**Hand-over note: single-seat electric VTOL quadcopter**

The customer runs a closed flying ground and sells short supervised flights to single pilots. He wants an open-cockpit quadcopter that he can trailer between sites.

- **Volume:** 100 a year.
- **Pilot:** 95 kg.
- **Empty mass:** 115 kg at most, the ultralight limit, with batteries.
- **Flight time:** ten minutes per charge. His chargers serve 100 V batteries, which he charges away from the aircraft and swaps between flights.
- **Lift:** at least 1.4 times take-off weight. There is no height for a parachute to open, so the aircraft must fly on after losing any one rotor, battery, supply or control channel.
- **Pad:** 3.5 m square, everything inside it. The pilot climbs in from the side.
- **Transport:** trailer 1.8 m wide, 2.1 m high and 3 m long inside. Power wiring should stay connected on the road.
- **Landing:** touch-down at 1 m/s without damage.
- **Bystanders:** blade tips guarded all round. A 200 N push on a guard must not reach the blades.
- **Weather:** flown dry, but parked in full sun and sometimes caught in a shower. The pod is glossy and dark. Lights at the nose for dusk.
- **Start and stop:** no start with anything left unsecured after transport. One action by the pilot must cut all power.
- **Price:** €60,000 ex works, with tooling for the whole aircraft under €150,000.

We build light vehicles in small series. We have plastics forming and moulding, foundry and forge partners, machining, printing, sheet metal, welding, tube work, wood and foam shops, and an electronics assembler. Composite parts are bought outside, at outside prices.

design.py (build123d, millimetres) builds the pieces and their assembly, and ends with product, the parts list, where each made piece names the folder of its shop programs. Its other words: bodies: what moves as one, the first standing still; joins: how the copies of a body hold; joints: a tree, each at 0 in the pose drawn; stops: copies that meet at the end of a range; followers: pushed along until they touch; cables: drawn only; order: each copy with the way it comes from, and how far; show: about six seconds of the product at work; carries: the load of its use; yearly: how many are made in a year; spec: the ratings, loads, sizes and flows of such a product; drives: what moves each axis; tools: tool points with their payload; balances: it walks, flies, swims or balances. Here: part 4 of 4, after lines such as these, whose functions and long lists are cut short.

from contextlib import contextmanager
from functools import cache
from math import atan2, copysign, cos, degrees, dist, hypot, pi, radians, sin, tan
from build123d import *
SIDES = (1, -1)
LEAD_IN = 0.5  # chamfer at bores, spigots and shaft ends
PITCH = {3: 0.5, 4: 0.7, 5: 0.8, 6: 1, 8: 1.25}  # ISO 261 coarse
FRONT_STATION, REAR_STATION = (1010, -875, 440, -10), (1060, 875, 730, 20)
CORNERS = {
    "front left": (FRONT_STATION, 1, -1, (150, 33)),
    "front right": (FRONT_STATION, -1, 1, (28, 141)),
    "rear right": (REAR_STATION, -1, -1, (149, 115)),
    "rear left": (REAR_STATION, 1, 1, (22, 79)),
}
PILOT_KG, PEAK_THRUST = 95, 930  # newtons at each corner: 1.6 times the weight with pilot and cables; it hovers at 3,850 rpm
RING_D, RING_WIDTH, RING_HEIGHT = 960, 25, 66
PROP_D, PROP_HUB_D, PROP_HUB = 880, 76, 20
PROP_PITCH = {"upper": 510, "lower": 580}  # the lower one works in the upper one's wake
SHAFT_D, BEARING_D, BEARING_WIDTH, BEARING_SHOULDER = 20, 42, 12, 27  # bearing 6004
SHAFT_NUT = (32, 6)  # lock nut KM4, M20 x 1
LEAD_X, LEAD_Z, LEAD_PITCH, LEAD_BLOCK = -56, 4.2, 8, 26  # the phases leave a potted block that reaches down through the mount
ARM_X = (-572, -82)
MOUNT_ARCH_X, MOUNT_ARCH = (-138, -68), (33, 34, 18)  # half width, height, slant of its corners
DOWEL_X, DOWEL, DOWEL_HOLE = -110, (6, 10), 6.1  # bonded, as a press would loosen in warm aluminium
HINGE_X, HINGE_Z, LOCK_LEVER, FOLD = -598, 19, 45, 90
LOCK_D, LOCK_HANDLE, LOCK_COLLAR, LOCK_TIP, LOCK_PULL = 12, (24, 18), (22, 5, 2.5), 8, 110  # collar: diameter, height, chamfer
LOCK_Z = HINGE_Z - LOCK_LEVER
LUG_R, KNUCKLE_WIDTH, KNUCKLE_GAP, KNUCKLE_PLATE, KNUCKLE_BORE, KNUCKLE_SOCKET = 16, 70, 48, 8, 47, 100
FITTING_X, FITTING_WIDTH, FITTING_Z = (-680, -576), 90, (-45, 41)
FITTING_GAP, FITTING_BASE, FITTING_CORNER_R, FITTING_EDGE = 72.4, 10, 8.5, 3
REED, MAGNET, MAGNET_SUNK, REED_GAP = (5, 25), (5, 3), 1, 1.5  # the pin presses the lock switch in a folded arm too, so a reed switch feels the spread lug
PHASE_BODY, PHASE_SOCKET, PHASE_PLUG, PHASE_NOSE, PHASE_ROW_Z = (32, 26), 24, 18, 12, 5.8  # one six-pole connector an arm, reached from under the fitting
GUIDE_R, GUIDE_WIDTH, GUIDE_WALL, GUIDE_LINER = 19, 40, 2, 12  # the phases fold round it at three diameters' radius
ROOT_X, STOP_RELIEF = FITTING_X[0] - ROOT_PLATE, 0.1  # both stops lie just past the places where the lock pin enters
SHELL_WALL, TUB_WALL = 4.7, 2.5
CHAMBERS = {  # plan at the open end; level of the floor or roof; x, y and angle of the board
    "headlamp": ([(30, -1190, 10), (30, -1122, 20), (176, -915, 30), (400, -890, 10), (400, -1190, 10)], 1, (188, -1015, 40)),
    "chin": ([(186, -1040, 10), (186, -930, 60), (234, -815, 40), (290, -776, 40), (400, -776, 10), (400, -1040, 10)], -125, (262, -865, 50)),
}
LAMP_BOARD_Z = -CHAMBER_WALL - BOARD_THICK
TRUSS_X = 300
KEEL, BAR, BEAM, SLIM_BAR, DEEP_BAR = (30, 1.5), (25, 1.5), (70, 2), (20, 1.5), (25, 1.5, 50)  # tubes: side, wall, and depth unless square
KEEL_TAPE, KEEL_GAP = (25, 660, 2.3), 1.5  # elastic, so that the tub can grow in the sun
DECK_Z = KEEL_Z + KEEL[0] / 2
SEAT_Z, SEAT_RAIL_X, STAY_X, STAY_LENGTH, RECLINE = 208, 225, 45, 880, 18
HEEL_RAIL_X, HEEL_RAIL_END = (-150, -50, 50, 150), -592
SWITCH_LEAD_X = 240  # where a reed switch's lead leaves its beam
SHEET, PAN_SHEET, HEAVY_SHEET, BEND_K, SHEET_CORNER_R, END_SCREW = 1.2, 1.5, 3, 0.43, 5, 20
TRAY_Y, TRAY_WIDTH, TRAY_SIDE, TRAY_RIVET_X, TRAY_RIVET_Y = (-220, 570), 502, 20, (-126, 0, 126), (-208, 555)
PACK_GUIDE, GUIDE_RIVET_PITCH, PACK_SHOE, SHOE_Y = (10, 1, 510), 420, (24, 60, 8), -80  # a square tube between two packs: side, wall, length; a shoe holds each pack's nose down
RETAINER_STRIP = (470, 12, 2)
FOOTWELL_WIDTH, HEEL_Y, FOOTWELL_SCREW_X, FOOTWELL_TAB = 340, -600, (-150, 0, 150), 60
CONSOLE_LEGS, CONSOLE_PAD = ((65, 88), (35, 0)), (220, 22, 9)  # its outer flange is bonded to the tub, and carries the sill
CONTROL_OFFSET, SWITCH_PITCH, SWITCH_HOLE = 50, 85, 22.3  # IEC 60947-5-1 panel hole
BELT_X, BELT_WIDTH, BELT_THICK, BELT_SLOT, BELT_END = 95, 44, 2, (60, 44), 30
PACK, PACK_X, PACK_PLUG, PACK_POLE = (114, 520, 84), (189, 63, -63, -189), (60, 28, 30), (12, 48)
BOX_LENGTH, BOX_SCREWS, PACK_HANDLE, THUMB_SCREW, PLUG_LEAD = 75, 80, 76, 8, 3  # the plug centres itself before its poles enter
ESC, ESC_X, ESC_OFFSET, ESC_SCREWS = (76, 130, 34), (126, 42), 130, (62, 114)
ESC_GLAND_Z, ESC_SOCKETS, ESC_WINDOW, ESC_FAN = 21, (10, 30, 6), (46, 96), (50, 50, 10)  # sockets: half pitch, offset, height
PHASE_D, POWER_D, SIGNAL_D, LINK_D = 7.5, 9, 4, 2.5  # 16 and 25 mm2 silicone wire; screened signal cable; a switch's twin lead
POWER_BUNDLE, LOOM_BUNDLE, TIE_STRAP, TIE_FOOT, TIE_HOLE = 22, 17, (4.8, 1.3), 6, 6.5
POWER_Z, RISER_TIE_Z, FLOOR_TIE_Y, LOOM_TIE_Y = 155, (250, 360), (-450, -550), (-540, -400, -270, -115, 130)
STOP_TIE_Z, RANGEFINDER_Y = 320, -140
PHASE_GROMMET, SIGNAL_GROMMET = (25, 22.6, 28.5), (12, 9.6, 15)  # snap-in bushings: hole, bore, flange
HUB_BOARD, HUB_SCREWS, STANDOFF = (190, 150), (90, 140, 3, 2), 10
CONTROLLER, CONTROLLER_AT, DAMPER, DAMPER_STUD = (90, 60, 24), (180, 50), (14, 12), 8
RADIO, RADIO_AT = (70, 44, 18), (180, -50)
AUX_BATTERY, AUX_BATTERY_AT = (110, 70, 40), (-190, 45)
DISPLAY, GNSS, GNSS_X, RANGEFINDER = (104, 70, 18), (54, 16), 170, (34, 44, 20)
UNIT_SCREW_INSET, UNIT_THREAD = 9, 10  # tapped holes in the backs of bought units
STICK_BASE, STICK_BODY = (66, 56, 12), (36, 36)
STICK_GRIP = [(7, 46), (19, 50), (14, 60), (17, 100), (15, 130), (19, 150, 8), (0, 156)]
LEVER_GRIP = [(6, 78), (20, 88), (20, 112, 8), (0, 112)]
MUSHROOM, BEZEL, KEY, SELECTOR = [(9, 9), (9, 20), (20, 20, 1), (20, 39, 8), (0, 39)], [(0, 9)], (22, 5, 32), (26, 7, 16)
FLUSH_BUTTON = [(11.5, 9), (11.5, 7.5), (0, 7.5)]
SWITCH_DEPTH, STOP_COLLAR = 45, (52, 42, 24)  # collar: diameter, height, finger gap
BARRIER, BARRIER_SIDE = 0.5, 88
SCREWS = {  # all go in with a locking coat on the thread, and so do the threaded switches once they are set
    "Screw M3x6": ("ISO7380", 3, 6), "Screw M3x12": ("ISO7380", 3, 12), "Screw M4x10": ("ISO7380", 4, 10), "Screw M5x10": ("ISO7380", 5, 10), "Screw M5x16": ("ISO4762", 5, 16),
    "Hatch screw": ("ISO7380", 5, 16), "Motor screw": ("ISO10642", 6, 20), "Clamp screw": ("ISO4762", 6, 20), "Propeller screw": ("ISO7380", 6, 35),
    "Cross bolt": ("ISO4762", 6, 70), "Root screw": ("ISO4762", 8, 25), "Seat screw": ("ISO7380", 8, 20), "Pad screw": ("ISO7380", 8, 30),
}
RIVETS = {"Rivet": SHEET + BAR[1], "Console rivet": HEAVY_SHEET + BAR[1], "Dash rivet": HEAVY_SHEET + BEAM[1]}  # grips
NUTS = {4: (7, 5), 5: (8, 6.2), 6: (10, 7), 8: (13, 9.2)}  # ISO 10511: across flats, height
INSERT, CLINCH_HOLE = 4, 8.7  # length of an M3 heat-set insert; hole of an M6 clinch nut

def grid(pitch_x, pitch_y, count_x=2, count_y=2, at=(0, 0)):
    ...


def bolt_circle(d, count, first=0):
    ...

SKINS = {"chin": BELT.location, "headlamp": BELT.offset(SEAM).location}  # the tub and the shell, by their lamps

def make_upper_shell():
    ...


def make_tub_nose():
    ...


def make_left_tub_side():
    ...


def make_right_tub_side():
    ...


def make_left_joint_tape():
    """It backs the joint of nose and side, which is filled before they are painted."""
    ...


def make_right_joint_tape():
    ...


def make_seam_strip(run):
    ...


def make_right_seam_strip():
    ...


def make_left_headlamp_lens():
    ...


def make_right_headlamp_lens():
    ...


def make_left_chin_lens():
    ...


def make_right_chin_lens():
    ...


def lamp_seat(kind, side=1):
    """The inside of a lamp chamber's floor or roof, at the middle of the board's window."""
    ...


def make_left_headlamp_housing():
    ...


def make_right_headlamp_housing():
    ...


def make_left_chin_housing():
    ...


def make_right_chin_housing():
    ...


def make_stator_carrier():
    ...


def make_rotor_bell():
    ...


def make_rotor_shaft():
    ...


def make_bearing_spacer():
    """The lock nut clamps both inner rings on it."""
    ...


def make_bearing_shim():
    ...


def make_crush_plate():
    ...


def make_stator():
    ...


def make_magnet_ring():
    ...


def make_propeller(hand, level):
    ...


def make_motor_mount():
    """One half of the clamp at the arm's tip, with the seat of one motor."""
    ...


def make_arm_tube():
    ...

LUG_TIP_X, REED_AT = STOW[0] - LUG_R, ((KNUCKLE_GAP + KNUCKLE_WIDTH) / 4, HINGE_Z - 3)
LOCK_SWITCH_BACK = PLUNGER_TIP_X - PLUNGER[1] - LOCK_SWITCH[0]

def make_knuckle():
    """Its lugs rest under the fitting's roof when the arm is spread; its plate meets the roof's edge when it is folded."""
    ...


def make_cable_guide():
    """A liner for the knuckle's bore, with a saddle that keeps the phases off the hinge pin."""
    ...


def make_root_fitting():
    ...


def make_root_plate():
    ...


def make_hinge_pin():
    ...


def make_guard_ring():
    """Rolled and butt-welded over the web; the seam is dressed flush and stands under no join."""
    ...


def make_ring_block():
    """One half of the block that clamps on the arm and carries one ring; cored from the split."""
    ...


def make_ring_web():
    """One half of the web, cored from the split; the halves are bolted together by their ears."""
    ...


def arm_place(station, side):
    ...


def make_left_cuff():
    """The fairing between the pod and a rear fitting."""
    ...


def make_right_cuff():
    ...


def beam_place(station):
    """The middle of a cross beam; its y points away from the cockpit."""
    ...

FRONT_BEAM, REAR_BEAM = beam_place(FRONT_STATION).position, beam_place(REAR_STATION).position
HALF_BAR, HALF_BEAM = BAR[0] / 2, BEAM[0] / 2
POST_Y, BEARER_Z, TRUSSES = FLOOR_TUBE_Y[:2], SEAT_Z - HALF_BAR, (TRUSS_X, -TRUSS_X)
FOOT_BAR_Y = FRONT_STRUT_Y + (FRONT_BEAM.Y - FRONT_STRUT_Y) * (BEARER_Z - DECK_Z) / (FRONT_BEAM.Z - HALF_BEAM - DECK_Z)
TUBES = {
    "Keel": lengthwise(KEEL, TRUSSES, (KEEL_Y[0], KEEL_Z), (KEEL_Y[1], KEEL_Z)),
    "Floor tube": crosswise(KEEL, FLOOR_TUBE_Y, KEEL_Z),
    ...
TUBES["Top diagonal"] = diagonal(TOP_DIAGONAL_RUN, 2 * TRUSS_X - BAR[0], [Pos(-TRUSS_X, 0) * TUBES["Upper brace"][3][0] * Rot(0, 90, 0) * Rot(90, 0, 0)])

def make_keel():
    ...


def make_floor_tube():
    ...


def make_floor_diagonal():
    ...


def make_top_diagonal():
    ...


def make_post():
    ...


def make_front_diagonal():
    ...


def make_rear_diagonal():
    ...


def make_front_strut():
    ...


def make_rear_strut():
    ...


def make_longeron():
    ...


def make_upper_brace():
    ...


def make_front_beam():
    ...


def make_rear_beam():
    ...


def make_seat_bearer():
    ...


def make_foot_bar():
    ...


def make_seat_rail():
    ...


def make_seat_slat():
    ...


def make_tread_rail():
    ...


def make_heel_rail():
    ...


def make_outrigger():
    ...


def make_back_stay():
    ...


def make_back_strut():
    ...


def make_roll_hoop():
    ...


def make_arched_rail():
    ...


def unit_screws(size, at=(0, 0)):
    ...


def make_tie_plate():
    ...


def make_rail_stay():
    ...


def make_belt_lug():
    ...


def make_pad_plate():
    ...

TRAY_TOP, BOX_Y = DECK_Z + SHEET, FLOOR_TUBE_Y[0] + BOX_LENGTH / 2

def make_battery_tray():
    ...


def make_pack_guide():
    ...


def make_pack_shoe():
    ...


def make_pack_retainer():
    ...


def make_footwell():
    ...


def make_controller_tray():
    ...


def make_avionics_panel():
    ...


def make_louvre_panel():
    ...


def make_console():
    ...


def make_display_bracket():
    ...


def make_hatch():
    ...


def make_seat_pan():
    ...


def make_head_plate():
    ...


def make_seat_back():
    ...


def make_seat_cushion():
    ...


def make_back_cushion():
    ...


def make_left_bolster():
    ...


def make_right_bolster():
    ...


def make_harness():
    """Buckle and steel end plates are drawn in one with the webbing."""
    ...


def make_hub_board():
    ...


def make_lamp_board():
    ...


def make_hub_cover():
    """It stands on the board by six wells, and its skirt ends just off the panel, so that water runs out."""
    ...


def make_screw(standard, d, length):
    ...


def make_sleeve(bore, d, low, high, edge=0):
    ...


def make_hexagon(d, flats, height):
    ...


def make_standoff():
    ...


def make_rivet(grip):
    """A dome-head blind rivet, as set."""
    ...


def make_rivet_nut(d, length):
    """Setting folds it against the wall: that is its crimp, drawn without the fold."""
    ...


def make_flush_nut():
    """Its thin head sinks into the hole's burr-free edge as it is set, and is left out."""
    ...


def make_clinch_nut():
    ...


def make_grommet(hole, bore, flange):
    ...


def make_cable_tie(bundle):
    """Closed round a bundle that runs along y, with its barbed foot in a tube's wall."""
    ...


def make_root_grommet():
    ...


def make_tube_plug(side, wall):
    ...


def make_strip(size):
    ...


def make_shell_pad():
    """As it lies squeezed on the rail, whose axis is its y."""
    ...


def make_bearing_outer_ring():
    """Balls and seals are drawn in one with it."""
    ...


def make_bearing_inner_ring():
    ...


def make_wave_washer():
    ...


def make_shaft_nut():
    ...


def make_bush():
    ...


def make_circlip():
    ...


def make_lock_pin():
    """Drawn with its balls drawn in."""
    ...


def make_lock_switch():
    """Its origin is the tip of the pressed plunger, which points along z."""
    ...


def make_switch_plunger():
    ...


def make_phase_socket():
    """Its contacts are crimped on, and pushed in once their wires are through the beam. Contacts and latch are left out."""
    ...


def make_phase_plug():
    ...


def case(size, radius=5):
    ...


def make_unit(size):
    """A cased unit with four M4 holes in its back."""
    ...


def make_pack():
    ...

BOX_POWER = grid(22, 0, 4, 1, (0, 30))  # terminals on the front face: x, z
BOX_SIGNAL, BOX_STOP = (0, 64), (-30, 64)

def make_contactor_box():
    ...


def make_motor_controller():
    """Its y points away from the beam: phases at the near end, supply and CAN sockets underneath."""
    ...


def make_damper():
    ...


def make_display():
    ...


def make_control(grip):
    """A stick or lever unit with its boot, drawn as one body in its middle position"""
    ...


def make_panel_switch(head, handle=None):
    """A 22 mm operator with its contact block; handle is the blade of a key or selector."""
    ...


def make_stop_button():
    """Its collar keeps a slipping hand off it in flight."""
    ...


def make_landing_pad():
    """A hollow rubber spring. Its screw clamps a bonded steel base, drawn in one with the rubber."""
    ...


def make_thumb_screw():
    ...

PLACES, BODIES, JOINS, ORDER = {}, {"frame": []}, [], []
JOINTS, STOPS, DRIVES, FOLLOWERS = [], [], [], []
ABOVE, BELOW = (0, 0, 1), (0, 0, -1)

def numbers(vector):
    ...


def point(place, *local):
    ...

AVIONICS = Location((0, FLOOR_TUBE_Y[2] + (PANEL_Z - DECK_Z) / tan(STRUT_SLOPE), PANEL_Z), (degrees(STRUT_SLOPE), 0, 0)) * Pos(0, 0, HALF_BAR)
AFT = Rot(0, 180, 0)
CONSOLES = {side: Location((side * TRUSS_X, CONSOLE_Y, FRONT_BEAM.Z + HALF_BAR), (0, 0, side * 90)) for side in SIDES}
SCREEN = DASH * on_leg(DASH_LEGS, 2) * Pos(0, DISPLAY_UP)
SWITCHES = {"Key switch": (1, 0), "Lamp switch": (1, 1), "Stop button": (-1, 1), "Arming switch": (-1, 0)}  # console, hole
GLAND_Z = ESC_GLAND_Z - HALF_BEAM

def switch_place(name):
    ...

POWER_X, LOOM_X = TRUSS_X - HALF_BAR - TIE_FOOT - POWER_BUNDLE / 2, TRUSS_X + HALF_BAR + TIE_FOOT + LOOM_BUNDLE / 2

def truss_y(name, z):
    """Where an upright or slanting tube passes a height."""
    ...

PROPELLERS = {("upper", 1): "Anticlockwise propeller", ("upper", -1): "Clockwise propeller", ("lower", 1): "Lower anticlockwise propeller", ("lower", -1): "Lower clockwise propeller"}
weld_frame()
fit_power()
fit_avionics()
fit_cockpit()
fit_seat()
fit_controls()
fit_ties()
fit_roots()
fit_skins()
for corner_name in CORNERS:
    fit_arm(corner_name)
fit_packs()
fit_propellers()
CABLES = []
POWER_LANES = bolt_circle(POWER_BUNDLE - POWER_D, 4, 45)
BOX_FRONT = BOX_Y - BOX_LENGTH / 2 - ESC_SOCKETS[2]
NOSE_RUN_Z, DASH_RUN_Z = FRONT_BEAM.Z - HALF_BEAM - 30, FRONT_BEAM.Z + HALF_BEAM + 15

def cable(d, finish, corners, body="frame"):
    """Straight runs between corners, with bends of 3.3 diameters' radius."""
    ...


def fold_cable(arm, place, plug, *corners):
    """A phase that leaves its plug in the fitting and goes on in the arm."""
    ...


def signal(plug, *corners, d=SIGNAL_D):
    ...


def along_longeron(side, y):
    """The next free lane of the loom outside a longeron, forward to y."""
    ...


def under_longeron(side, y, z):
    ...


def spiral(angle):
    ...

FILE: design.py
def wire_corner(number, corner):
    station, side, *_ = CORNERS[corner]
    place, beam, in_front = arm_place(station, side), beam_place(station), station == FRONT_STATION
    outward, (half_pitch, offset_y, socket) = -side if in_front else side, ESC_SOCKETS
    # The inner controller drives the upper rotor in front and the lower one behind, so each pack feeds one rotor of each hand.
    for k, (turn, lane) in enumerate(zip(SIDES if in_front else SIDES[::-1], ESC_X[::-1])):
        esc = beam * Pos(outward * lane, ESC_OFFSET, -HALF_BEAM)
        for phase, (dx, dz) in zip((-1, 0, 1), bolt_circle(1.18 * PHASE_D, 3, 90)):
            y, z, base = phase * LEAD_PITCH, turn * PHASE_ROW_Z, FITTING_X[0] + FITTING_BASE
            in_beam = [point(esc, dx, along, ESC_GLAND_Z + dz) for along in (-ESC[1] / 2 - socket, -ESC_OFFSET - 8 * SIDES[k])]
            cable(PHASE_D, "orange", [*in_beam, point(place, ROOT_X - 30, y, z), point(place, base + 2, y, z)])
            under = HINGE_Z - GUIDE_R - PHASE_D * (1 - turn / 2) - 0.1
            to_hinge = [(base + PHASE_SOCKET + PHASE_PLUG, y, z), (HINGE_X, y, under), (HINGE_X + 12, y, under)]
            in_arm = [*((ARM_X[0] + along, y, turn * 9) for along in (20, KNUCKLE_SOCKET)), *spiral(turn * (90 - 60 * phase)), (MOUNT_ARCH_X[0], y, turn * LEAD_Z), (LEAD_X, y, turn * LEAD_Z)]
            fold_cable(f"{corner} arm", place, *to_hinge, *in_arm)
        pack_side = -side if in_front else side
        pack_x, terminal_z = pack_side * PACK_X[1 - k], TRAY_TOP + BOX_POWER[0][1]
        for pole, finish in enumerate(("red", "black")):
            end, level = point(esc, SIDES[pole] * half_pitch, offset_y, -socket), 2 * k + pole
            x = pack_x + pack_side * BOX_POWER[pole if in_front else 2 + pole][0]
            across, up = POWER_LANES[level]
            if in_front:
                lane, z = side * (HEEL_RAIL_X[2] + across), SEAT_Z - BAR[0] - TIE_FOOT - POWER_BUNDLE / 2 + up
                run = [(x, BOX_FRONT - 95, terminal_z), ((x + lane) / 2, BOX_FRONT - 150, POWER_Z - 15 + 16 * side + up), (lane, FOOT_BAR_Y, z), (lane, HEEL_Y - 20, z)]
            else:
                lane, y = side * (POWER_X + across), BOX_FRONT - 80 + 12 * level
                riser = [(lane, truss_y("Rear strut", z) - up, z) for z in (POWER_Z + up, RISER_TIE_Z[1] + 30)]
                run = [(x, y, terminal_z), (lane, y, POWER_Z + up), *riser]
            cable(POWER_D, finish, [(x, BOX_FRONT, terminal_z), *run, (end.X, end.Y, end.Z - 80), end])
        end = point(esc, 0, -offset_y, -socket)
        forward = [*under_longeron(side, HEEL_Y - 6 * k, NOSE_RUN_Z), (side * 225, HEEL_Y - 6 * k, NOSE_RUN_Z), (side * 225, FRONT_BEAM.Y, NOSE_RUN_Z)] if in_front else []
        signal(f"esc {2 * number - 1 + k}", *forward, (end.X, (beam.position.Y + end.Y) / 2 if in_front else end.Y - 20, end.Z - 36), (end.X, end.Y, end.Z - 30), end)
    x, y, z, low = side * SWITCH_LEAD_X, beam.position.Y, beam.position.Z + GLAND_Z, NOSE_RUN_Z + 25
    approach = [*under_longeron(side, HEEL_Y - 30, low), (x, HEEL_Y - 30, low)] if in_front else [(x, y + BEAM[0], z - 80)]
    signal(f"reed {number}", *approach, (x, y + BEAM[0], z), (x, y + 22, z), point(place, ROOT_X - 25, 0.8 * REED_AT[0], REED_AT[1]),
           *(point(place, along, *REED_AT) for along in (ROOT_X - 4, LUG_TIP_X - REED_GAP - REED[1])), d=LINK_D)
    cheek = side * (FITTING_WIDTH + LINK_D) / 2
    approach = under_longeron(side, HEEL_Y - 45, low) if in_front else [(x + side * 40, y + BEAM[0], z - 80), (x + side * 40, y + BEAM[0], z - 12)]
    signal(f"lock {number}", *approach, *(point(place, along, cheek, LOCK_Z) for along in (ROOT_X - 4, LOCK_SWITCH_BACK)), d=LINK_D)


def wire_cabin():
    for number, x in enumerate(PACK_X, 1):
        y, z = BOX_FRONT - 30 + abs(x) / 25, TRAY_TOP + BOX_SIGNAL[1]
        signal(f"pack {number}", *under_longeron(copysign(1, x), y, SEAT_Z - BAR[0]), (x, y, z), (x, BOX_FRONT, z))
    for x, (dx, dy) in zip(PACK_X, grid(LINK_D + 1, LINK_D + 1)):
        button, run, socket = point(switch_place("Stop button"), 0, 0, -SWITCH_DEPTH), SEAT_Z - BAR[0] - 8 - dx, x + BOX_STOP[0]
        tie, y, z = Vector(HALF_BAR - TRUSS_X + TIE_FOOT + LOOM_BUNDLE / 2, POST_Y[0], STOP_TIE_Z), BOX_FRONT - 45, TRAY_TOP + BOX_STOP[1]
        down = [p + (dx, dy, 0) for p in (button, button - (0, 0, 20), tie + (0, 0, 20), tie - (0, 0, 20), Vector(tie.X, y, SEAT_Z + 20), Vector(tie.X, y, run))]
        cable(LINK_D, "grey", [*down, (socket, y + dy, run), (socket, y + dy, z), (socket, BOX_FRONT, z)])
    over, y, z = DECK_Z + 12, RANGEFINDER_Y, DECK_Z - RANGEFINDER[2] / 2
    signal("range", *under_longeron(-1, y, over), (KEEL[0] / 2 - TRUSS_X, y, over), (-TRAY_WIDTH / 2 - 8, y, z), (-RANGEFINDER[0] / 2, y, z))
    for plugs, at, top in ((["battery"], AUX_BATTERY_AT, AUX_BATTERY[2]), (["radio"], RADIO_AT, RADIO[2]), (["pulses A", "pulses B", "controller A", "controller B"], CONTROLLER_AT, CONTROLLER[2] + DAMPER[1])):
        for plug, socket in zip(plugs, grid(0, 12, 1, len(plugs))):
            signal(plug, *(point(AVIONICS * Pos(at) * AFT, *socket, z) for z in (85, top)))
    ends = {plug: (SWITCHES[name][0], point(switch_place(name), 0, 0, -SWITCH_DEPTH)) for plug, name in (("key", "Key switch"), ("lights", "Lamp switch"), ("arming", "Arming switch"))}
    ends.update({plug: (side, point(CONSOLES[side], 0, CONTROL_OFFSET, HEAVY_SHEET - STICK_BODY[1])) for plug, side in zip(("lever", "stick"), SIDES)})
    for plug, (side, end) in ends.items():
        signal(plug, *under_longeron(side, end.Y, end.Z - 25), (end.X, end.Y, end.Z - 25), end)
    run, x = along_longeron(1, HEEL_Y + 20)
    signal("display", *run, (x, HEEL_Y - 40, DASH_RUN_Z), (DISPLAY[0] / 2 + 25, FRONT_BEAM.Y + 60, DASH_RUN_Z), *(point(SCREEN, DISPLAY[0] / 2 + out, 0, -DISPLAY[2] / 2) for out in (25, 0)))
    for k, side in enumerate(SIDES):
        receiver = Location((side * GNSS_X, REAR_BEAM.Y, REAR_BEAM.Z + HALF_BEAM + GNSS[1] / 2), (0, 0, 90 - 30 * side))
        signal(f"gnss {k + 1}", point(receiver, 70, 0, -130), point(receiver, 70, 0), point(receiver, GNSS[0] / 2, 0))
        for j, kind in enumerate(CHAMBERS):
            seat, y, z = SKINS[kind] * lamp_seat(kind, side).location, HEEL_Y + 8 * (j + 1), NOSE_RUN_Z + 10 * (1 - j)
            signal(f"lamp {2 * j + k + 1}", *under_longeron(side, y, z), (side * 255, y, z), (side * 255, FRONT_BEAM.Y, z), point(seat, 0, 0, -45), point(seat, 0, 0, LAMP_BOARD_Z))


for corner_number, corner_name in enumerate(CORNERS, 1):
    wire_corner(corner_number, corner_name)
wire_cabin()


if __name__ == "__main__":
    keel = make_keel()
    floor_tube = make_floor_tube()
    floor_diagonal = make_floor_diagonal()
    top_diagonal = make_top_diagonal()
    post = make_post()
    front_diagonal = make_front_diagonal()
    rear_diagonal = make_rear_diagonal()
    front_strut = make_front_strut()
    rear_strut = make_rear_strut()
    longeron = make_longeron()
    upper_brace = make_upper_brace()
    front_beam = make_front_beam()
    rear_beam = make_rear_beam()
    seat_bearer = make_seat_bearer()
    foot_bar = make_foot_bar()
    seat_rail = make_seat_rail()
    seat_slat = make_seat_slat()
    tread_rail = make_tread_rail()
    heel_rail = make_heel_rail()
    outrigger = make_outrigger()
    back_stay = make_back_stay()
    back_strut = make_back_strut()
    root_plate = make_root_plate()
    roll_hoop = make_roll_hoop()
    arched_rail = make_arched_rail()
    tie_plate = make_tie_plate()
    rail_stay = make_rail_stay()
    belt_lug = make_belt_lug()
    pad_plate = make_pad_plate()
    battery_tray = make_battery_tray()
    pack_guide = make_pack_guide()
    pack_shoe = make_pack_shoe()
    pack_retainer = make_pack_retainer()
    footwell = make_footwell()
    controller_tray = make_controller_tray()
    avionics_panel = make_avionics_panel()
    louvre_panel = make_louvre_panel()
    console = make_console()
    display_bracket = make_display_bracket()
    hatch = make_hatch()
    seat_pan = make_seat_pan()
    seat_back = make_seat_back()
    head_plate = make_head_plate()
    seat_cushion = make_seat_cushion()
    back_cushion = make_back_cushion()
    left_bolster = make_left_bolster()
    right_bolster = make_right_bolster()
    upper_shell = make_upper_shell()
    tub_nose = make_tub_nose()
    left_tub_side = make_left_tub_side()
    right_tub_side = make_right_tub_side()
    left_joint_tape = make_left_joint_tape()
    right_joint_tape = make_right_joint_tape()
    left_headlamp_lens = make_left_headlamp_lens()
    right_headlamp_lens = make_right_headlamp_lens()
    left_headlamp_housing = make_left_headlamp_housing()
    right_headlamp_housing = make_right_headlamp_housing()
    left_chin_lens = make_left_chin_lens()
    right_chin_lens = make_right_chin_lens()
    left_chin_housing = make_left_chin_housing()
    right_chin_housing = make_right_chin_housing()
    left_cuff = make_left_cuff()
    right_cuff = make_right_cuff()
    hub_board = make_hub_board()
    hub_cover = make_hub_cover()
    root_fitting = make_root_fitting()
    hinge_pin = make_hinge_pin()
    knuckle = make_knuckle()
    cable_guide = make_cable_guide()
    arm_tube = make_arm_tube()
    motor_mount = make_motor_mount()
    stator_carrier = make_stator_carrier()
    rotor_bell = make_rotor_bell()
    rotor_shaft = make_rotor_shaft()
    bearing_spacer = make_bearing_spacer()
    bearing_shim = make_bearing_shim()
    crush_plate = make_crush_plate()
    ring_block = make_ring_block()
    ring_web = make_ring_web()
    guard_ring = make_guard_ring()
    headlamp_board = make_lamp_board()
    chin_lamp_board = make_lamp_board()
    stator = make_stator()
    magnet_ring = make_magnet_ring()
    anticlockwise_propeller = make_propeller(1, "upper")
    clockwise_propeller = make_propeller(-1, "upper")
    lower_anticlockwise_propeller = make_propeller(1, "lower")
    lower_clockwise_propeller = make_propeller(-1, "lower")
    bearing_outer_ring = make_bearing_outer_ring()
    bearing_inner_ring = make_bearing_inner_ring()
    shaft_nut = make_shaft_nut()
    wave_washer = make_wave_washer()
    hinge_bush = make_bush()
    circlip = make_circlip()
    lock_pin = make_lock_pin()
    lock_switch = make_lock_switch()
    switch_plunger = make_switch_plunger()
    phase_socket = make_phase_socket()
    phase_plug = make_phase_plug()
    reed_switch = make_sleeve(0, REED[0], -REED[1], 0, LEAD_IN)
    lug_magnet = make_sleeve(0, MAGNET[0], 0, MAGNET[1], 0.2)
    battery_pack = make_pack()
    contactor_box = make_contactor_box()
    motor_controller = make_motor_controller()
    auxiliary_battery = make_unit(AUX_BATTERY)
    radio = make_unit(RADIO)
    flight_controller = make_unit(CONTROLLER)
    damper = make_damper()
    satellite_receiver = make_sleeve(0, GNSS[0], 0, GNSS[1], 3)
    rangefinder = case(RANGEFINDER)
    display = make_display()
    control_stick = make_control(STICK_GRIP)
    climb_lever = make_control(LEVER_GRIP)
    stop_button = make_stop_button()
    key_switch = make_panel_switch(BEZEL, KEY)
    arming_switch = make_panel_switch(FLUSH_BUTTON)
    lamp_switch = make_panel_switch(BEZEL, SELECTOR)
    switch_nut = make_sleeve(22, 28, 0, 3.5)
    harness = make_harness()
    fire_barrier = make_strip((TRAY_WIDTH + 2 * BARRIER, BOX_LENGTH + PACK[1], BARRIER))
    barrier_side = make_strip((BARRIER_SIDE, BOX_LENGTH + PACK[1], BARRIER))
    keel_tape = make_strip(KEEL_TAPE)
    console_pad = make_strip(CONSOLE_PAD)
    shell_pad = make_shell_pad()
    nose_seam_strip = make_seam_strip("nose")
    left_seam_strip = make_seam_strip("side")
    right_seam_strip = make_right_seam_strip()
    tail_seam_strip = make_seam_strip("tail")
    retainer_strip = make_strip(RETAINER_STRIP)
    keel_plug = make_tube_plug(*KEEL)
    tube_plug = make_tube_plug(*BAR)
    root_grommet = make_root_grommet()
    landing_pad = make_landing_pad()
    pad_spacer = make_sleeve(8.4, 13, 0, TUB_WALL)
    power_tie = make_cable_tie(POWER_BUNDLE)
    loom_tie = make_cable_tie(LOOM_BUNDLE)
    phase_grommet = make_grommet(*PHASE_GROMMET)
    signal_grommet = make_grommet(*SIGNAL_GROMMET)
    rivet = make_rivet(RIVETS["Rivet"])
    guide_rivet = make_rivet(SHEET + PACK_GUIDE[1])
    console_rivet = make_rivet(RIVETS["Console rivet"])
    dash_rivet = make_rivet(RIVETS["Dash rivet"])
    rivet_nut_m8 = make_rivet_nut(8, 16.5)
    ring_nut = make_rivet_nut(5, 12)
    hatch_nut = make_rivet_nut(5, 12)
    flush_nut = make_flush_nut()
    clinch_nut = make_clinch_nut()
    cross_nut = make_hexagon(6, *NUTS[6])
    nut_m4 = make_hexagon(4, *NUTS[4])
    nut_m5 = make_hexagon(5, *NUTS[5])
    nut_m8 = make_hexagon(8, *NUTS[8])
    standoff = make_standoff()
    insert_m3 = make_sleeve(3, 4, -INSERT, 0)
    dowel = make_sleeve(0, DOWEL[0], 0, DOWEL[1], 0.6)
    seat_washer = make_sleeve(8.4, 24, 0, BELT_THICK)
    thumb_screw = make_thumb_screw()
    screw_m3x6 = make_screw(*SCREWS["Screw M3x6"])
    screw_m3x12 = make_screw(*SCREWS["Screw M3x12"])
    screw_m4x10 = make_screw(*SCREWS["Screw M4x10"])
    screw_m5x10 = make_screw(*SCREWS["Screw M5x10"])
    screw_m5x16 = make_screw(*SCREWS["Screw M5x16"])
    hatch_screw = make_screw(*SCREWS["Hatch screw"])
    motor_screw = make_screw(*SCREWS["Motor screw"])
    clamp_screw = make_screw(*SCREWS["Clamp screw"])
    propeller_screw = make_screw(*SCREWS["Propeller screw"])
    cross_bolt = make_screw(*SCREWS["Cross bolt"])
    root_screw = make_screw(*SCREWS["Root screw"])
    seat_screw = make_screw(*SCREWS["Seat screw"])
    pad_screw = make_screw(*SCREWS["Pad screw"])
    assembly = Compound(children=[
        *[place * keel for place in PLACES["Keel"]],  # Keel
        *[place * floor_tube for place in PLACES["Floor tube"]],  # Floor tube
        *[place * floor_diagonal for place in PLACES["Floor diagonal"]],  # Floor diagonal
        *[place * top_diagonal for place in PLACES["Top diagonal"]],  # Top diagonal
        *[place * post for place in PLACES["Post"]],  # Post
        *[place * front_diagonal for place in PLACES["Front diagonal"]],  # Front diagonal
        *[place * rear_diagonal for place in PLACES["Rear diagonal"]],  # Rear diagonal
        *[place * front_strut for place in PLACES["Front strut"]],  # Front strut
        *[place * rear_strut for place in PLACES["Rear strut"]],  # Rear strut
        *[place * longeron for place in PLACES["Longeron"]],  # Longeron
        *[place * upper_brace for place in PLACES["Upper brace"]],  # Upper brace
        *[place * front_beam for place in PLACES["Front beam"]],  # Front beam
        *[place * rear_beam for place in PLACES["Rear beam"]],  # Rear beam
        *[place * seat_bearer for place in PLACES["Seat bearer"]],  # Seat bearer
        *[place * foot_bar for place in PLACES["Foot bar"]],  # Foot bar
        *[place * seat_rail for place in PLACES["Seat rail"]],  # Seat rail
        *[place * seat_slat for place in PLACES["Seat slat"]],  # Seat slat
        *[place * tread_rail for place in PLACES["Tread rail"]],  # Tread rail
        *[place * heel_rail for place in PLACES["Heel rail"]],  # Heel rail
        *[place * outrigger for place in PLACES["Outrigger"]],  # Outrigger
        *[place * back_stay for place in PLACES["Back stay"]],  # Back stay
        *[place * back_strut for place in PLACES["Back strut"]],  # Back strut
        *[place * root_plate for place in PLACES["Root plate"]],  # Root plate
        *[place * roll_hoop for place in PLACES["Roll hoop"]],  # Roll hoop
        *[place * arched_rail for place in PLACES["Arched rail"]],  # Arched rail
        *[place * tie_plate for place in PLACES["Tie plate"]],  # Tie plate
        *[place * rail_stay for place in PLACES["Rail stay"]],  # Rail stay
        *[place * belt_lug for place in PLACES["Belt lug"]],  # Belt lug
        *[place * pad_plate for place in PLACES["Pad plate"]],  # Pad plate
        *[place * battery_tray for place in PLACES["Battery tray"]],  # Battery tray
        *[place * pack_guide for place in PLACES["Pack guide"]],  # Pack guide
        *[place * pack_shoe for place in PLACES["Pack shoe"]],  # Pack shoe
        *[place * pack_retainer for place in PLACES["Pack retainer"]],  # Pack retainer
        *[place * footwell for place in PLACES["Footwell"]],  # Footwell
        *[place * controller_tray for place in PLACES["Controller tray"]],  # Controller tray
        *[place * avionics_panel for place in PLACES["Avionics panel"]],  # Avionics panel
        *[place * louvre_panel for place in PLACES["Louvre panel"]],  # Louvre panel
        *[place * console for place in PLACES["Console"]],  # Console
        *[place * display_bracket for place in PLACES["Display bracket"]],  # Display bracket
        *[place * hatch for place in PLACES["Hatch"]],  # Hatch
        *[place * seat_pan for place in PLACES["Seat pan"]],  # Seat pan
        *[place * seat_back for place in PLACES["Seat back"]],  # Seat back
        *[place * head_plate for place in PLACES["Head plate"]],  # Head plate
        *[place * seat_cushion for place in PLACES["Seat cushion"]],  # Seat cushion
        *[place * back_cushion for place in PLACES["Back cushion"]],  # Back cushion
        *[place * left_bolster for place in PLACES["Left bolster"]],  # Left bolster
        *[place * right_bolster for place in PLACES["Right bolster"]],  # Right bolster
        *[place * upper_shell for place in PLACES["Upper shell"]],  # Upper shell
        *[place * tub_nose for place in PLACES["Tub nose"]],  # Tub nose
        *[place * left_tub_side for place in PLACES["Left tub side"]],  # Left tub side
        *[place * right_tub_side for place in PLACES["Right tub side"]],  # Right tub side
        *[place * left_joint_tape for place in PLACES["Left joint tape"]],  # Left joint tape
        *[place * right_joint_tape for place in PLACES["Right joint tape"]],  # Right joint tape
        *[place * left_headlamp_lens for place in PLACES["Left headlamp lens"]],  # Left headlamp lens
        *[place * right_headlamp_lens for place in PLACES["Right headlamp lens"]],  # Right headlamp lens
        *[place * left_headlamp_housing for place in PLACES["Left headlamp housing"]],  # Left headlamp housing
        *[place * right_headlamp_housing for place in PLACES["Right headlamp housing"]],  # Right headlamp housing
        *[place * left_chin_lens for place in PLACES["Left chin lens"]],  # Left chin lens
        *[place * right_chin_lens for place in PLACES["Right chin lens"]],  # Right chin lens
        *[place * left_chin_housing for place in PLACES["Left chin housing"]],  # Left chin housing
        *[place * right_chin_housing for place in PLACES["Right chin housing"]],  # Right chin housing
        *[place * left_cuff for place in PLACES["Left cuff"]],  # Left cuff
        *[place * right_cuff for place in PLACES["Right cuff"]],  # Right cuff
        *[place * hub_board for place in PLACES["Hub board"]],  # Hub board
        *[place * hub_cover for place in PLACES["Hub cover"]],  # Hub cover
        *[place * root_fitting for place in PLACES["Root fitting"]],  # Root fitting
        *[place * hinge_pin for place in PLACES["Hinge pin"]],  # Hinge pin
        *[place * knuckle for place in PLACES["Knuckle"]],  # Knuckle
        *[place * cable_guide for place in PLACES["Cable guide"]],  # Cable guide
        *[place * arm_tube for place in PLACES["Arm tube"]],  # Arm tube
        *[place * motor_mount for place in PLACES["Motor mount"]],  # Motor mount
        *[place * stator_carrier for place in PLACES["Stator carrier"]],  # Stator carrier
        *[place * rotor_bell for place in PLACES["Rotor bell"]],  # Rotor bell
        *[place * rotor_shaft for place in PLACES["Rotor shaft"]],  # Rotor shaft
        *[place * bearing_spacer for place in PLACES["Bearing spacer"]],  # Bearing spacer
        *[place * bearing_shim for place in PLACES["Bearing shim"]],  # Bearing shim
        *[place * crush_plate for place in PLACES["Crush plate"]],  # Crush plate
        *[place * ring_block for place in PLACES["Ring block"]],  # Ring block
        *[place * ring_web for place in PLACES["Ring web"]],  # Ring web
        *[place * guard_ring for place in PLACES["Guard ring"]],  # Guard ring
        *[place * headlamp_board for place in PLACES["Headlamp board"]],  # Headlamp board
        *[place * chin_lamp_board for place in PLACES["Chin lamp board"]],  # Chin lamp board
        *[place * stator for place in PLACES["Stator"]],  # Stator
        *[place * magnet_ring for place in PLACES["Magnet ring"]],  # Magnet ring
        *[place * anticlockwise_propeller for place in PLACES["Anticlockwise propeller"]],  # Anticlockwise propeller
        *[place * clockwise_propeller for place in PLACES["Clockwise propeller"]],  # Clockwise propeller
        *[place * lower_anticlockwise_propeller for place in PLACES["Lower anticlockwise propeller"]],  # Lower anticlockwise propeller
        *[place * lower_clockwise_propeller for place in PLACES["Lower clockwise propeller"]],  # Lower clockwise propeller
        *[place * bearing_outer_ring for place in PLACES["Bearing outer ring"]],  # Bearing outer ring
        *[place * bearing_inner_ring for place in PLACES["Bearing inner ring"]],  # Bearing inner ring
        *[place * shaft_nut for place in PLACES["Shaft nut"]],  # Shaft nut
        *[place * wave_washer for place in PLACES["Wave washer"]],  # Wave washer
        *[place * hinge_bush for place in PLACES["Hinge bush"]],  # Hinge bush
        *[place * circlip for place in PLACES["Circlip"]],  # Circlip
        *[place * lock_pin for place in PLACES["Lock pin"]],  # Lock pin
        *[place * lock_switch for place in PLACES["Lock switch"]],  # Lock switch
        *[place * switch_plunger for place in PLACES["Switch plunger"]],  # Switch plunger
        *[place * phase_socket for place in PLACES["Phase socket"]],  # Phase socket
        *[place * phase_plug for place in PLACES["Phase plug"]],  # Phase plug
        *[place * reed_switch for place in PLACES["Reed switch"]],  # Reed switch
        *[place * lug_magnet for place in PLACES["Lug magnet"]],  # Lug magnet
        *[place * battery_pack for place in PLACES["Battery pack"]],  # Battery pack
        *[place * contactor_box for place in PLACES["Contactor box"]],  # Contactor box
        *[place * motor_controller for place in PLACES["Motor controller"]],  # Motor controller
        *[place * auxiliary_battery for place in PLACES["Auxiliary battery"]],  # Auxiliary battery
        *[place * radio for place in PLACES["Radio"]],  # Radio
        *[place * flight_controller for place in PLACES["Flight controller"]],  # Flight controller
        *[place * damper for place in PLACES["Damper"]],  # Damper
        *[place * satellite_receiver for place in PLACES["Satellite receiver"]],  # Satellite receiver
        *[place * rangefinder for place in PLACES["Rangefinder"]],  # Rangefinder
        *[place * display for place in PLACES["Display"]],  # Display
        *[place * control_stick for place in PLACES["Control stick"]],  # Control stick
        *[place * climb_lever for place in PLACES["Climb lever"]],  # Climb lever
        *[place * stop_button for place in PLACES["Stop button"]],  # Stop button
        *[place * key_switch for place in PLACES["Key switch"]],  # Key switch
        *[place * arming_switch for place in PLACES["Arming switch"]],  # Arming switch
        *[place * lamp_switch for place in PLACES["Lamp switch"]],  # Lamp switch
        *[place * switch_nut for place in PLACES["Switch nut"]],  # Switch nut
        *[place * harness for place in PLACES["Harness"]],  # Harness
        *[place * fire_barrier for place in PLACES["Fire barrier"]],  # Fire barrier
        *[place * barrier_side for place in PLACES["Barrier side"]],  # Barrier side
        *[place * keel_tape for place in PLACES["Keel tape"]],  # Keel tape
        *[place * console_pad for place in PLACES["Console pad"]],  # Console pad
        *[place * shell_pad for place in PLACES["Shell pad"]],  # Shell pad
        *[place * nose_seam_strip for place in PLACES["Nose seam strip"]],  # Nose seam strip
        *[place * left_seam_strip for place in PLACES["Left seam strip"]],  # Left seam strip
        *[place * right_seam_strip for place in PLACES["Right seam strip"]],  # Right seam strip
        *[place * tail_seam_strip for place in PLACES["Tail seam strip"]],  # Tail seam strip
        *[place * retainer_strip for place in PLACES["Retainer strip"]],  # Retainer strip
        *[place * keel_plug for place in PLACES["Keel plug"]],  # Keel plug
        *[place * tube_plug for place in PLACES["Tube plug"]],  # Tube plug
        *[place * root_grommet for place in PLACES["Root grommet"]],  # Root grommet
        *[place * landing_pad for place in PLACES["Landing pad"]],  # Landing pad
        *[place * pad_spacer for place in PLACES["Pad spacer"]],  # Pad spacer
        *[place * power_tie for place in PLACES["Power tie"]],  # Power tie
        *[place * loom_tie for place in PLACES["Loom tie"]],  # Loom tie
        *[place * phase_grommet for place in PLACES["Phase grommet"]],  # Phase grommet
        *[place * signal_grommet for place in PLACES["Signal grommet"]],  # Signal grommet
        *[place * rivet for place in PLACES["Rivet"]],  # Rivet
        *[place * guide_rivet for place in PLACES["Guide rivet"]],  # Guide rivet
        *[place * console_rivet for place in PLACES["Console rivet"]],  # Console rivet
        *[place * dash_rivet for place in PLACES["Dash rivet"]],  # Dash rivet
        *[place * rivet_nut_m8 for place in PLACES["Rivet nut M8"]],  # Rivet nut M8
        *[place * ring_nut for place in PLACES["Ring nut"]],  # Ring nut
        *[place * hatch_nut for place in PLACES["Hatch nut"]],  # Hatch nut
        *[place * flush_nut for place in PLACES["Flush nut"]],  # Flush nut
        *[place * clinch_nut for place in PLACES["Clinch nut"]],  # Clinch nut
        *[place * cross_nut for place in PLACES["Cross nut"]],  # Cross nut
        *[place * nut_m4 for place in PLACES["Nut M4"]],  # Nut M4
        *[place * nut_m5 for place in PLACES["Nut M5"]],  # Nut M5
        *[place * nut_m8 for place in PLACES["Nut M8"]],  # Nut M8
        *[place * standoff for place in PLACES["Standoff"]],  # Standoff
        *[place * insert_m3 for place in PLACES["Insert M3"]],  # Insert M3
        *[place * dowel for place in PLACES["Dowel"]],  # Dowel
        *[place * seat_washer for place in PLACES["Seat washer"]],  # Seat washer
        *[place * thumb_screw for place in PLACES["Thumb screw"]],  # Thumb screw
        *[place * screw_m3x6 for place in PLACES["Screw M3x6"]],  # Screw M3x6
        *[place * screw_m3x12 for place in PLACES["Screw M3x12"]],  # Screw M3x12
        *[place * screw_m4x10 for place in PLACES["Screw M4x10"]],  # Screw M4x10
        *[place * screw_m5x10 for place in PLACES["Screw M5x10"]],  # Screw M5x10
        *[place * screw_m5x16 for place in PLACES["Screw M5x16"]],  # Screw M5x16
        *[place * hatch_screw for place in PLACES["Hatch screw"]],  # Hatch screw
        *[place * motor_screw for place in PLACES["Motor screw"]],  # Motor screw
        *[place * clamp_screw for place in PLACES["Clamp screw"]],  # Clamp screw
        *[place * propeller_screw for place in PLACES["Propeller screw"]],  # Propeller screw
        *[place * cross_bolt for place in PLACES["Cross bolt"]],  # Cross bolt
        *[place * root_screw for place in PLACES["Root screw"]],  # Root screw
        *[place * seat_screw for place in PLACES["Seat screw"]],  # Seat screw
        *[place * pad_screw for place in PLACES["Pad screw"]],  # Pad screw
    ])


def made(material, finish, *names):
    return {name: {"folder": name.lower().replace(" ", "_"), "material": material, "finish": finish} for name in names}


def bought(description, material, finish, grams, *threads, **words):
    return {"bought": description, "material": material, "finish": finish, "grams": grams, **({"threads": list(threads)} if threads else {}), **words}


def thread(d, start, end, at=(0, 0), male=False, pitch=None):
    return {"male": male, "d": d, "pitch": pitch or PITCH[d], "from": [*at, start], "to": [*at, end]}


def tapped(d, points):
    return [thread(d, 0, UNIT_THREAD, p) for p in points]


def handed(*names):
    return [f"{hand} {name}" for name in names for hand in ("Left", "Right")]


def each(kind, value):
    return {joint["name"]: value for joint in JOINTS if joint["name"].endswith(kind)}


POD, GUARD, BLACK = "#2b303b paint", "#16181e paint", "black paint"
MOTOR = "frameless brushless outrunner motor kit 116 x 34, 24 slots, 28 poles, 100 V, 8 kW, 15 kW peak"
LIMIT_SWITCH = "sealed subminiature plunger limit switch with lead, spring return, normally open, 24 V 0.1 A"
PHASE_CONNECTOR = "sealed six-pole power connector, flanged socket and latching plug, crimp contacts for 16 mm2, 150 V, 120 A, 200 A peak"
PIECES = {
    **made("aluminium 6061-T6", BLACK, *TUBES, "Root plate", "Roll hoop", "Tie plate", "Rail stay", "Belt lug"),
    **made("aluminium 6061-T6", "#8a3a32 paint", "Arched rail"),
    **made("aluminium 5052-H32", "aluminium", "Battery tray", "Pack retainer", "Controller tray", "Avionics panel", "Bearing shim", "Pad plate"),
    **made("aluminium 5052-H32", BLACK, "Footwell", "Console", "Display bracket", "Seat pan", "Seat back", "Head plate"),
    **made("aluminium 5052-H32", POD, "Louvre panel", "Hatch"),
    **made("foam", "#0e0e10 plastic", "Seat cushion", "Back cushion"),

    **made("foam", "#b4480f plastic", *handed("bolster")),
    **made("ABS", POD, "Upper shell", "Tub nose", *handed("tub side")),
    **made("resin", "#fff8f4 plastic", *handed("headlamp lens")),
    **made("resin", "#f01820 plastic", *handed("chin lens")),
    **made("ABS", "white plastic", *handed("headlamp housing", "chin housing")),
    **made("PA12", "#a9b0c0 paint", *handed("cuff")),
    **made("PA12", "black plastic", "Cable guide", "Hub cover", "Pack shoe"),
    **made("PA6-GF30", GUARD, "Ring block", "Ring web"),
    **made("aluminium 6063-T6", GUARD, "Guard ring"),
    **made("FR4", "green", "Hub board", "Headlamp board", "Chin lamp board"),
    **made("aluminium 7075-T6", "aluminium", "Root fitting", "Knuckle", "Rotor bell"),
    **made("aluminium 6061-T6", "aluminium", "Stator carrier", "Crush plate", "Pack guide"),
    **made("aluminium 6061-T6", GUARD, "Arm tube", "Motor mount"),
    **made("alloy steel 42CrMo4", "blackened steel", "Rotor shaft", "Bearing spacer"),
    **made("stainless steel 420", "stainless steel", "Hinge pin"),
    "Stator": bought(MOTOR, "electrical steel and copper", "copper", 1050),
    "Magnet ring": bought(MOTOR, "steel and neodymium magnets", "dark grey paint", 520),
    **{name: bought(f"carbon propeller {PROP_D} x {PROP_PITCH[level]}, two blades, {'anti' * (hand > 0)}clockwise", "carbon fibre", "#22252c plastic", 300) for (level, hand), name in PROPELLERS.items()},
    "Bearing outer ring": {"bought": "BEARING 6004"},
    "Bearing inner ring": {"bought": "BEARING 6004"},
    "Shaft nut": bought("self-locking slotted shaft nut KM4, M20 x 1", "steel", "zinc steel", 19, thread(SHAFT_D, 0, SHAFT_NUT[1], pitch=1)),
    "Wave washer": bought("wave spring washer for bearing 6004, 41.6 x 35 x 0.5, 75 N", "spring steel", "blackened spring steel", 1.6, flexible=True),
    "Hinge bush": bought("flanged composite bush 16 x 18 x 12, flange 24", "mild steel strip with sintered bronze and PTFE lining", "tin-plated steel", 6.3),
    "Circlip": bought("shaft circlip DIN 471 16 x 1, groove 15.2 x 1.1", "spring steel", "blackened spring steel", 0.8, flexible=True),
    "Lock pin": bought("ball lock pin 12 x 90, button handle, stainless, 62 kN double shear", "stainless steel 304", "stainless steel", 105),
    "Lock switch": bought(LIMIT_SWITCH, "PBT-GF30", "black plastic", 6),
    "Switch plunger": bought(LIMIT_SWITCH, "stainless steel 304", "stainless steel", 0.5),
    "Phase socket": bought(PHASE_CONNECTOR, "PBT-GF30 and copper", "black plastic", 55),
    "Phase plug": bought(PHASE_CONNECTOR, "PBT-GF30 and copper", "black plastic", 55),
    "Reed switch": bought("threaded reed switch M5 x 25, normally open, 24 V 0.1 A", "stainless steel 304", "stainless steel", 3, thread(REED[0], -REED[1], 0, male=True)),
    "Lug magnet": {"bought": "MAGNET {}x{}".format(*MAGNET)},
    "Battery pack": bought("lithium-ion battery pack 100 V 1.9 kWh, 330 A peak, with protection board and thermistors", "aluminium case", "dark grey paint", 8500),
    "Contactor box": bought("battery disconnect unit 120 V 350 A, with fuse, precharge, self-holding contactor, start input that it holds low while its pack is too hot, stop loop for contactor and converter, isolated 13.8 V 4 A converter and CAN",
                            "PA6-GF30 V0", "black plastic", 620, *tapped(5, grid(BOX_SCREWS, 0, 2, 1))),
    "Motor controller": bought("sensorless speed controller 120 V 100 A, 200 A peak, plug-in leads, isolated pulse input and CAN, finned case with built-in fan", "aluminium", "aluminium", 540, *tapped(4, grid(*ESC_SCREWS))),
    "Auxiliary battery": bought("LiFePO4 battery 12 V 3 Ah with protection board and thermistor", "ABS", "black plastic", 400, *tapped(4, unit_screws(AUX_BATTERY))),
    "Radio": bought("telemetry radio 5 V 1 W, CAN, with aerial", "ABS", "black plastic", 50, *tapped(4, unit_screws(RADIO))),
    "Flight controller": bought("dual-channel flight controller 2 x 5 V 2 W with three inertial sets, compasses and barometers; each channel has 2 CAN ports and 8 pulse outputs",
                                "aluminium", "dark grey paint", 160, *tapped(4, unit_screws(CONTROLLER))),
    "Damper": bought("silicone gel damper 14 x 12 with two bonded M4 studs 8 long", "silicone", "blue rubber", 5,
                     thread(4, 0, -DAMPER_STUD, male=True), thread(4, DAMPER[1], DAMPER[1] + DAMPER_STUD, male=True)),
    "Satellite receiver": bought("satellite receiver 5 V 0.3 W, CAN, adhesive base", "ABS", "black plastic", 35),
    "Rangefinder": bought("laser rangefinder 5 V 0.5 W, 40 m, CAN, adhesive base", "ABS", "black plastic", 30),
    "Display": bought("3.5 inch flight display 5 V 1 W, CAN", "ABS", "black plastic", 120, *tapped(4, unit_screws(DISPLAY))),
    "Control stick": bought("three-axis Hall joystick 5 V, self-centring, two channels, each with terminated CAN", "PA6", "black plastic", 220, *tapped(4, unit_screws(STICK_BASE))),
    "Climb lever": bought("single-axis Hall joystick 5 V, self-centring, two channels, each with terminated CAN", "PA6", "black plastic", 170, *tapped(4, unit_screws(STICK_BASE))),
    **{name: bought(description, "PA6", finish, 55, thread(22, -0.5, -16, male=True, pitch=1.5)) for name, description, finish in (
        ("Stop button", "one-piece emergency stop button 22 mm with protective collar, twist release, 4 NC, 24 V 5 A", "red plastic"),
        ("Key switch", "one-piece key switch 22 mm, maintained, 1 NO, 24 V 5 A", "chrome"),
        ("Arming switch", "one-piece flush push button 22 mm, momentary, 1 NO, 24 V 5 A", "black plastic"),
        ("Lamp switch", "one-piece rotary switch 22 mm, maintained, 1 NO, 24 V 5 A", "black plastic"))},
    "Switch nut": bought("slotted round panel nut M22x1.5, 28 wide, 3.5 thick, brass", "brass", "brass", 7, thread(22, 0, 3.5, pitch=1.5)),
    "Harness": bought("four-point harness with rotary buckle and bolt-on end plates", "webbing", "#141416 plastic", 700, flexible=True),
    "Fire barrier": bought("mica fire barrier sheet 0.5", "mica", "dark grey paint", 300),
    "Barrier side": bought("mica fire barrier strip 0.5", "mica", "dark grey paint", 52),
    "Landing pad": bought("hollow rubber spring buffer 70 x 55 with bonded steel base, screw hole M8, 30 mm stroke at 3.5 kN", "rubber", "black rubber", 170),
    "Pad spacer": bought("steel spacer ring 8.4 x 13 x 2.5", "zinc steel", "zinc steel", 1.5),
    "Phase grommet": bought("slit nylon snap-in grommet for a 25 mm hole, 2 mm panel", "PA6", "black plastic", 1, flexible=True),
    "Signal grommet": bought("slit nylon snap-in grommet for a 12 mm hole, 2 mm panel", "PA6", "black plastic", 0.5, flexible=True),
    "Root grommet": bought("flanged nylon push-in grommet for a 30 mm hole", "PA6", "black plastic", 2),
    **{name: bought("push-mount cable tie 4.8 x 200, nylon, 220 N, for a 6.5 mm hole", "PA66", "black plastic", 1.5, flexible=True) for name in ("Power tie", "Loom tie")},
    "Keel plug": bought("ribbed end plug for 30 x 30 x 1.5 tube", "LDPE", "black plastic", 5),
    "Tube plug": bought("ribbed end plug for 25 x 25 x 1.5 tube", "LDPE", "black plastic", 3),
    "Keel tape": bought("double-sided acrylic foam tape 25 x 2.3, cut to length", "foam", "grey rubber", 20),
    **{f"{hand} joint tape": bought(f"glass cloth tape 40 x 1, laid in methacrylate glue, cut to length for the {hand.lower()}", "fabric", "black plastic", 30, flexible=True) for hand in ("Left", "Right")},
    "Shell pad": bought("double-sided closed-cell foam pad 16 x 200 x 30", "foam", "black rubber", 10),
    "Console pad": bought("double-sided closed-cell foam pad 220 x 22 x 12, drawn squeezed to 9", "foam", "black rubber", 7),
    **{f"{run} seam strip": bought(f"flexible h-section joining strip for 2.5 mm sheet, paintable, cut to length for the {run.lower()}", "PVC", POD, grams, flexible=True)
       for run, grams in (("Nose", 75), ("Left", 85), ("Right", 85), ("Tail", 75))},
    "Retainer strip": bought("self-adhesive sponge rubber strip 12 x 3, drawn squeezed to 2, cut to length", "foam", "black rubber", 3),
    "Rivet": bought("blind rivet 4.8 x 8, dome, aluminium, grip 2.5 to 4", "aluminium AlMg3.5", "aluminium", 0.5, set=True),
    "Guide rivet": bought("blind rivet 4.8 x 6, dome, aluminium, grip 1 to 2.5", "aluminium AlMg3.5", "aluminium", 0.4, set=True),
    **{name: bought("blind rivet 4.8 x 10, dome, aluminium, grip 4 to 6", "aluminium AlMg3.5", "aluminium", 0.6, set=True) for name in ("Console rivet", "Dash rivet")},
    "Rivet nut M8": bought("blind rivet nut M8, flat head, sheet 0.5-3, steel", "zinc steel", "zinc steel", 6.7, thread(8, -8.5, -16.5)),
    **{name: bought("blind rivet nut M5, flat head, sheet 0.5-3, steel", "zinc steel", "zinc steel", 2, thread(5, -6.5, -12)) for name in ("Ring nut", "Hatch nut")},
    "Flush nut": bought("blind rivet nut M5, thin head that sets flush, sheet 0.5-3, steel", "zinc steel", "zinc steel", 1.6, thread(5, -6.5, -12)),
    "Clinch nut": {"bought": "CLINCH M6"},
    "Cross nut": {"bought": "ISO10511 M6"},
    **{f"Nut M{d}": {"bought": f"ISO10511 M{d}"} for d in (4, 5, 8)},
    "Standoff": bought("hexagon standoff M3 x 10, female-female, 5.5 across flats, brass", "brass", "brass", 1.8, thread(3, 0, STANDOFF / 2), thread(3, STANDOFF, STANDOFF / 2)),
    "Insert M3": {"bought": f"INSERT M3x{INSERT}"},
    "Dowel": {"bought": "ISO2338 {}x{}".format(*DOWEL)},
    "Seat washer": bought("large washer ISO 7093 M8, 24 x 2", "zinc steel", "zinc steel", 6),
    "Thumb screw": bought("knurled thumb screw M6 x 8, with collar and locking patch, head 24 x 15", "stainless steel 303", "stainless steel", 27, thread(6, 0, -THUMB_SCREW, male=True)),
    **{name: {"bought": "{} M{}x{}".format(*size)} for name, size in SCREWS.items()},
}

product = {
    "name": "Single-seat eVTOL quadcopter",
    "yearly": 100,
    "pieces": PIECES,
    "bodies": BODIES,
    "joins": JOINS,
    "joints": JOINTS,
    "stops": STOPS,
    "followers": FOLLOWERS,
    "drives": DRIVES,
    "balances": True,  # it flies
    "tools": [{"on": "Seat pan-1", "at": [0, 0, SEAT_Z + PAN_SHEET], "payload_kg": PILOT_KG}],
    "carries": [{"on": ["Seat pan-1"], "newtons": round(9.81 * PILOT_KG)}],
    # Rails. 100 V x 4: each pack (145 A in hover, 330 A peak) plugs into its contactor box, with fuse and precharge, and feeds two speed
    # controllers by 25 mm2 pairs: an upper rotor and the lower one at the opposite corner, which turn opposite ways, so the craft stays in trim
    # without it. Each controller (200 A peak) drives one sensorless stator by three 16 mm2 phases through beam, connector, hinge and arm.
    # The rotors have no brakes or encoders. These rails float: none is earthed to the frame.
    # Contactors: each is held shut by its own box, from its own pack. The stop button opens all four, by a contact and a twin lead each, and stops their boxes' converters.
    # They shut only on a start pulse, which passes the key, every lock switch and reed switch, and the arming button; none of these can open them.
    # The pulse reaches all four boxes on one line, through a resistor, and a box whose pack is too hot holds that line low.
    # 13.5 V x 2, 1.5 A each: buses A and B on the hub, each fed through fuses and diodes by two boxes' converters and, by the key, the auxiliary
    # battery, which wakes the converters and is kept charged by them. From three seconds after the key is turned, the hub passes that battery
    # only while a converter runs. The lamp switch and four lamp boards have their own fuse on A.
    # 5 V x 3, 2 A each: A and B feed one channel each of flight controller, stick and lever and one satellite receiver, on CAN A and B;
    # C, on its own fuse, feeds radio, rangefinder and display.
    # Each speed controller has its own pulse line, which either channel can drive. CAN C, 125 kbit/s, carries only readings: from controllers,
    # boxes and rangefinder, to display and radio. The flight controller also reads the lock chain and the battery's voltage.
    # The packs are charged out of the craft. Each grey cable has both leads, and but for the stop button's a latching plug of its own on the hub.
    "cables": CABLES,
    "order": ORDER,
    "show": [
        {"move": each("lock", LOCK_PULL), "seconds": 0.4},
        {"move": each("fold", FOLD), "seconds": 1},
        {"move": each("fold", 0), "seconds": 1},
        {"move": each("lock", 0), "seconds": 0.4},
        {"light": True, "seconds": 0.4},
        {"move": each("rotor", 2880), "seconds": 3.5, "steady": True},
    ],
    "spec": {
        "grams": 115000,
        "size": [2 * REAR_STATION[0] + RING_D, REAR_STATION[1] - FRONT_STATION[1] + RING_D, 1295],
        "volts": 100,
        # A corner's thrust acts on both halves of its mount; it is stated at the upper one
        "loads": [{"on": f"Motor mount-{2 * k + 1}", "newtons": PEAK_THRUST, "way": ABOVE, "at": numbers(arm_place(station, side).position)} for k, (station, side, *_) in enumerate(CORNERS.values())],
    },
}
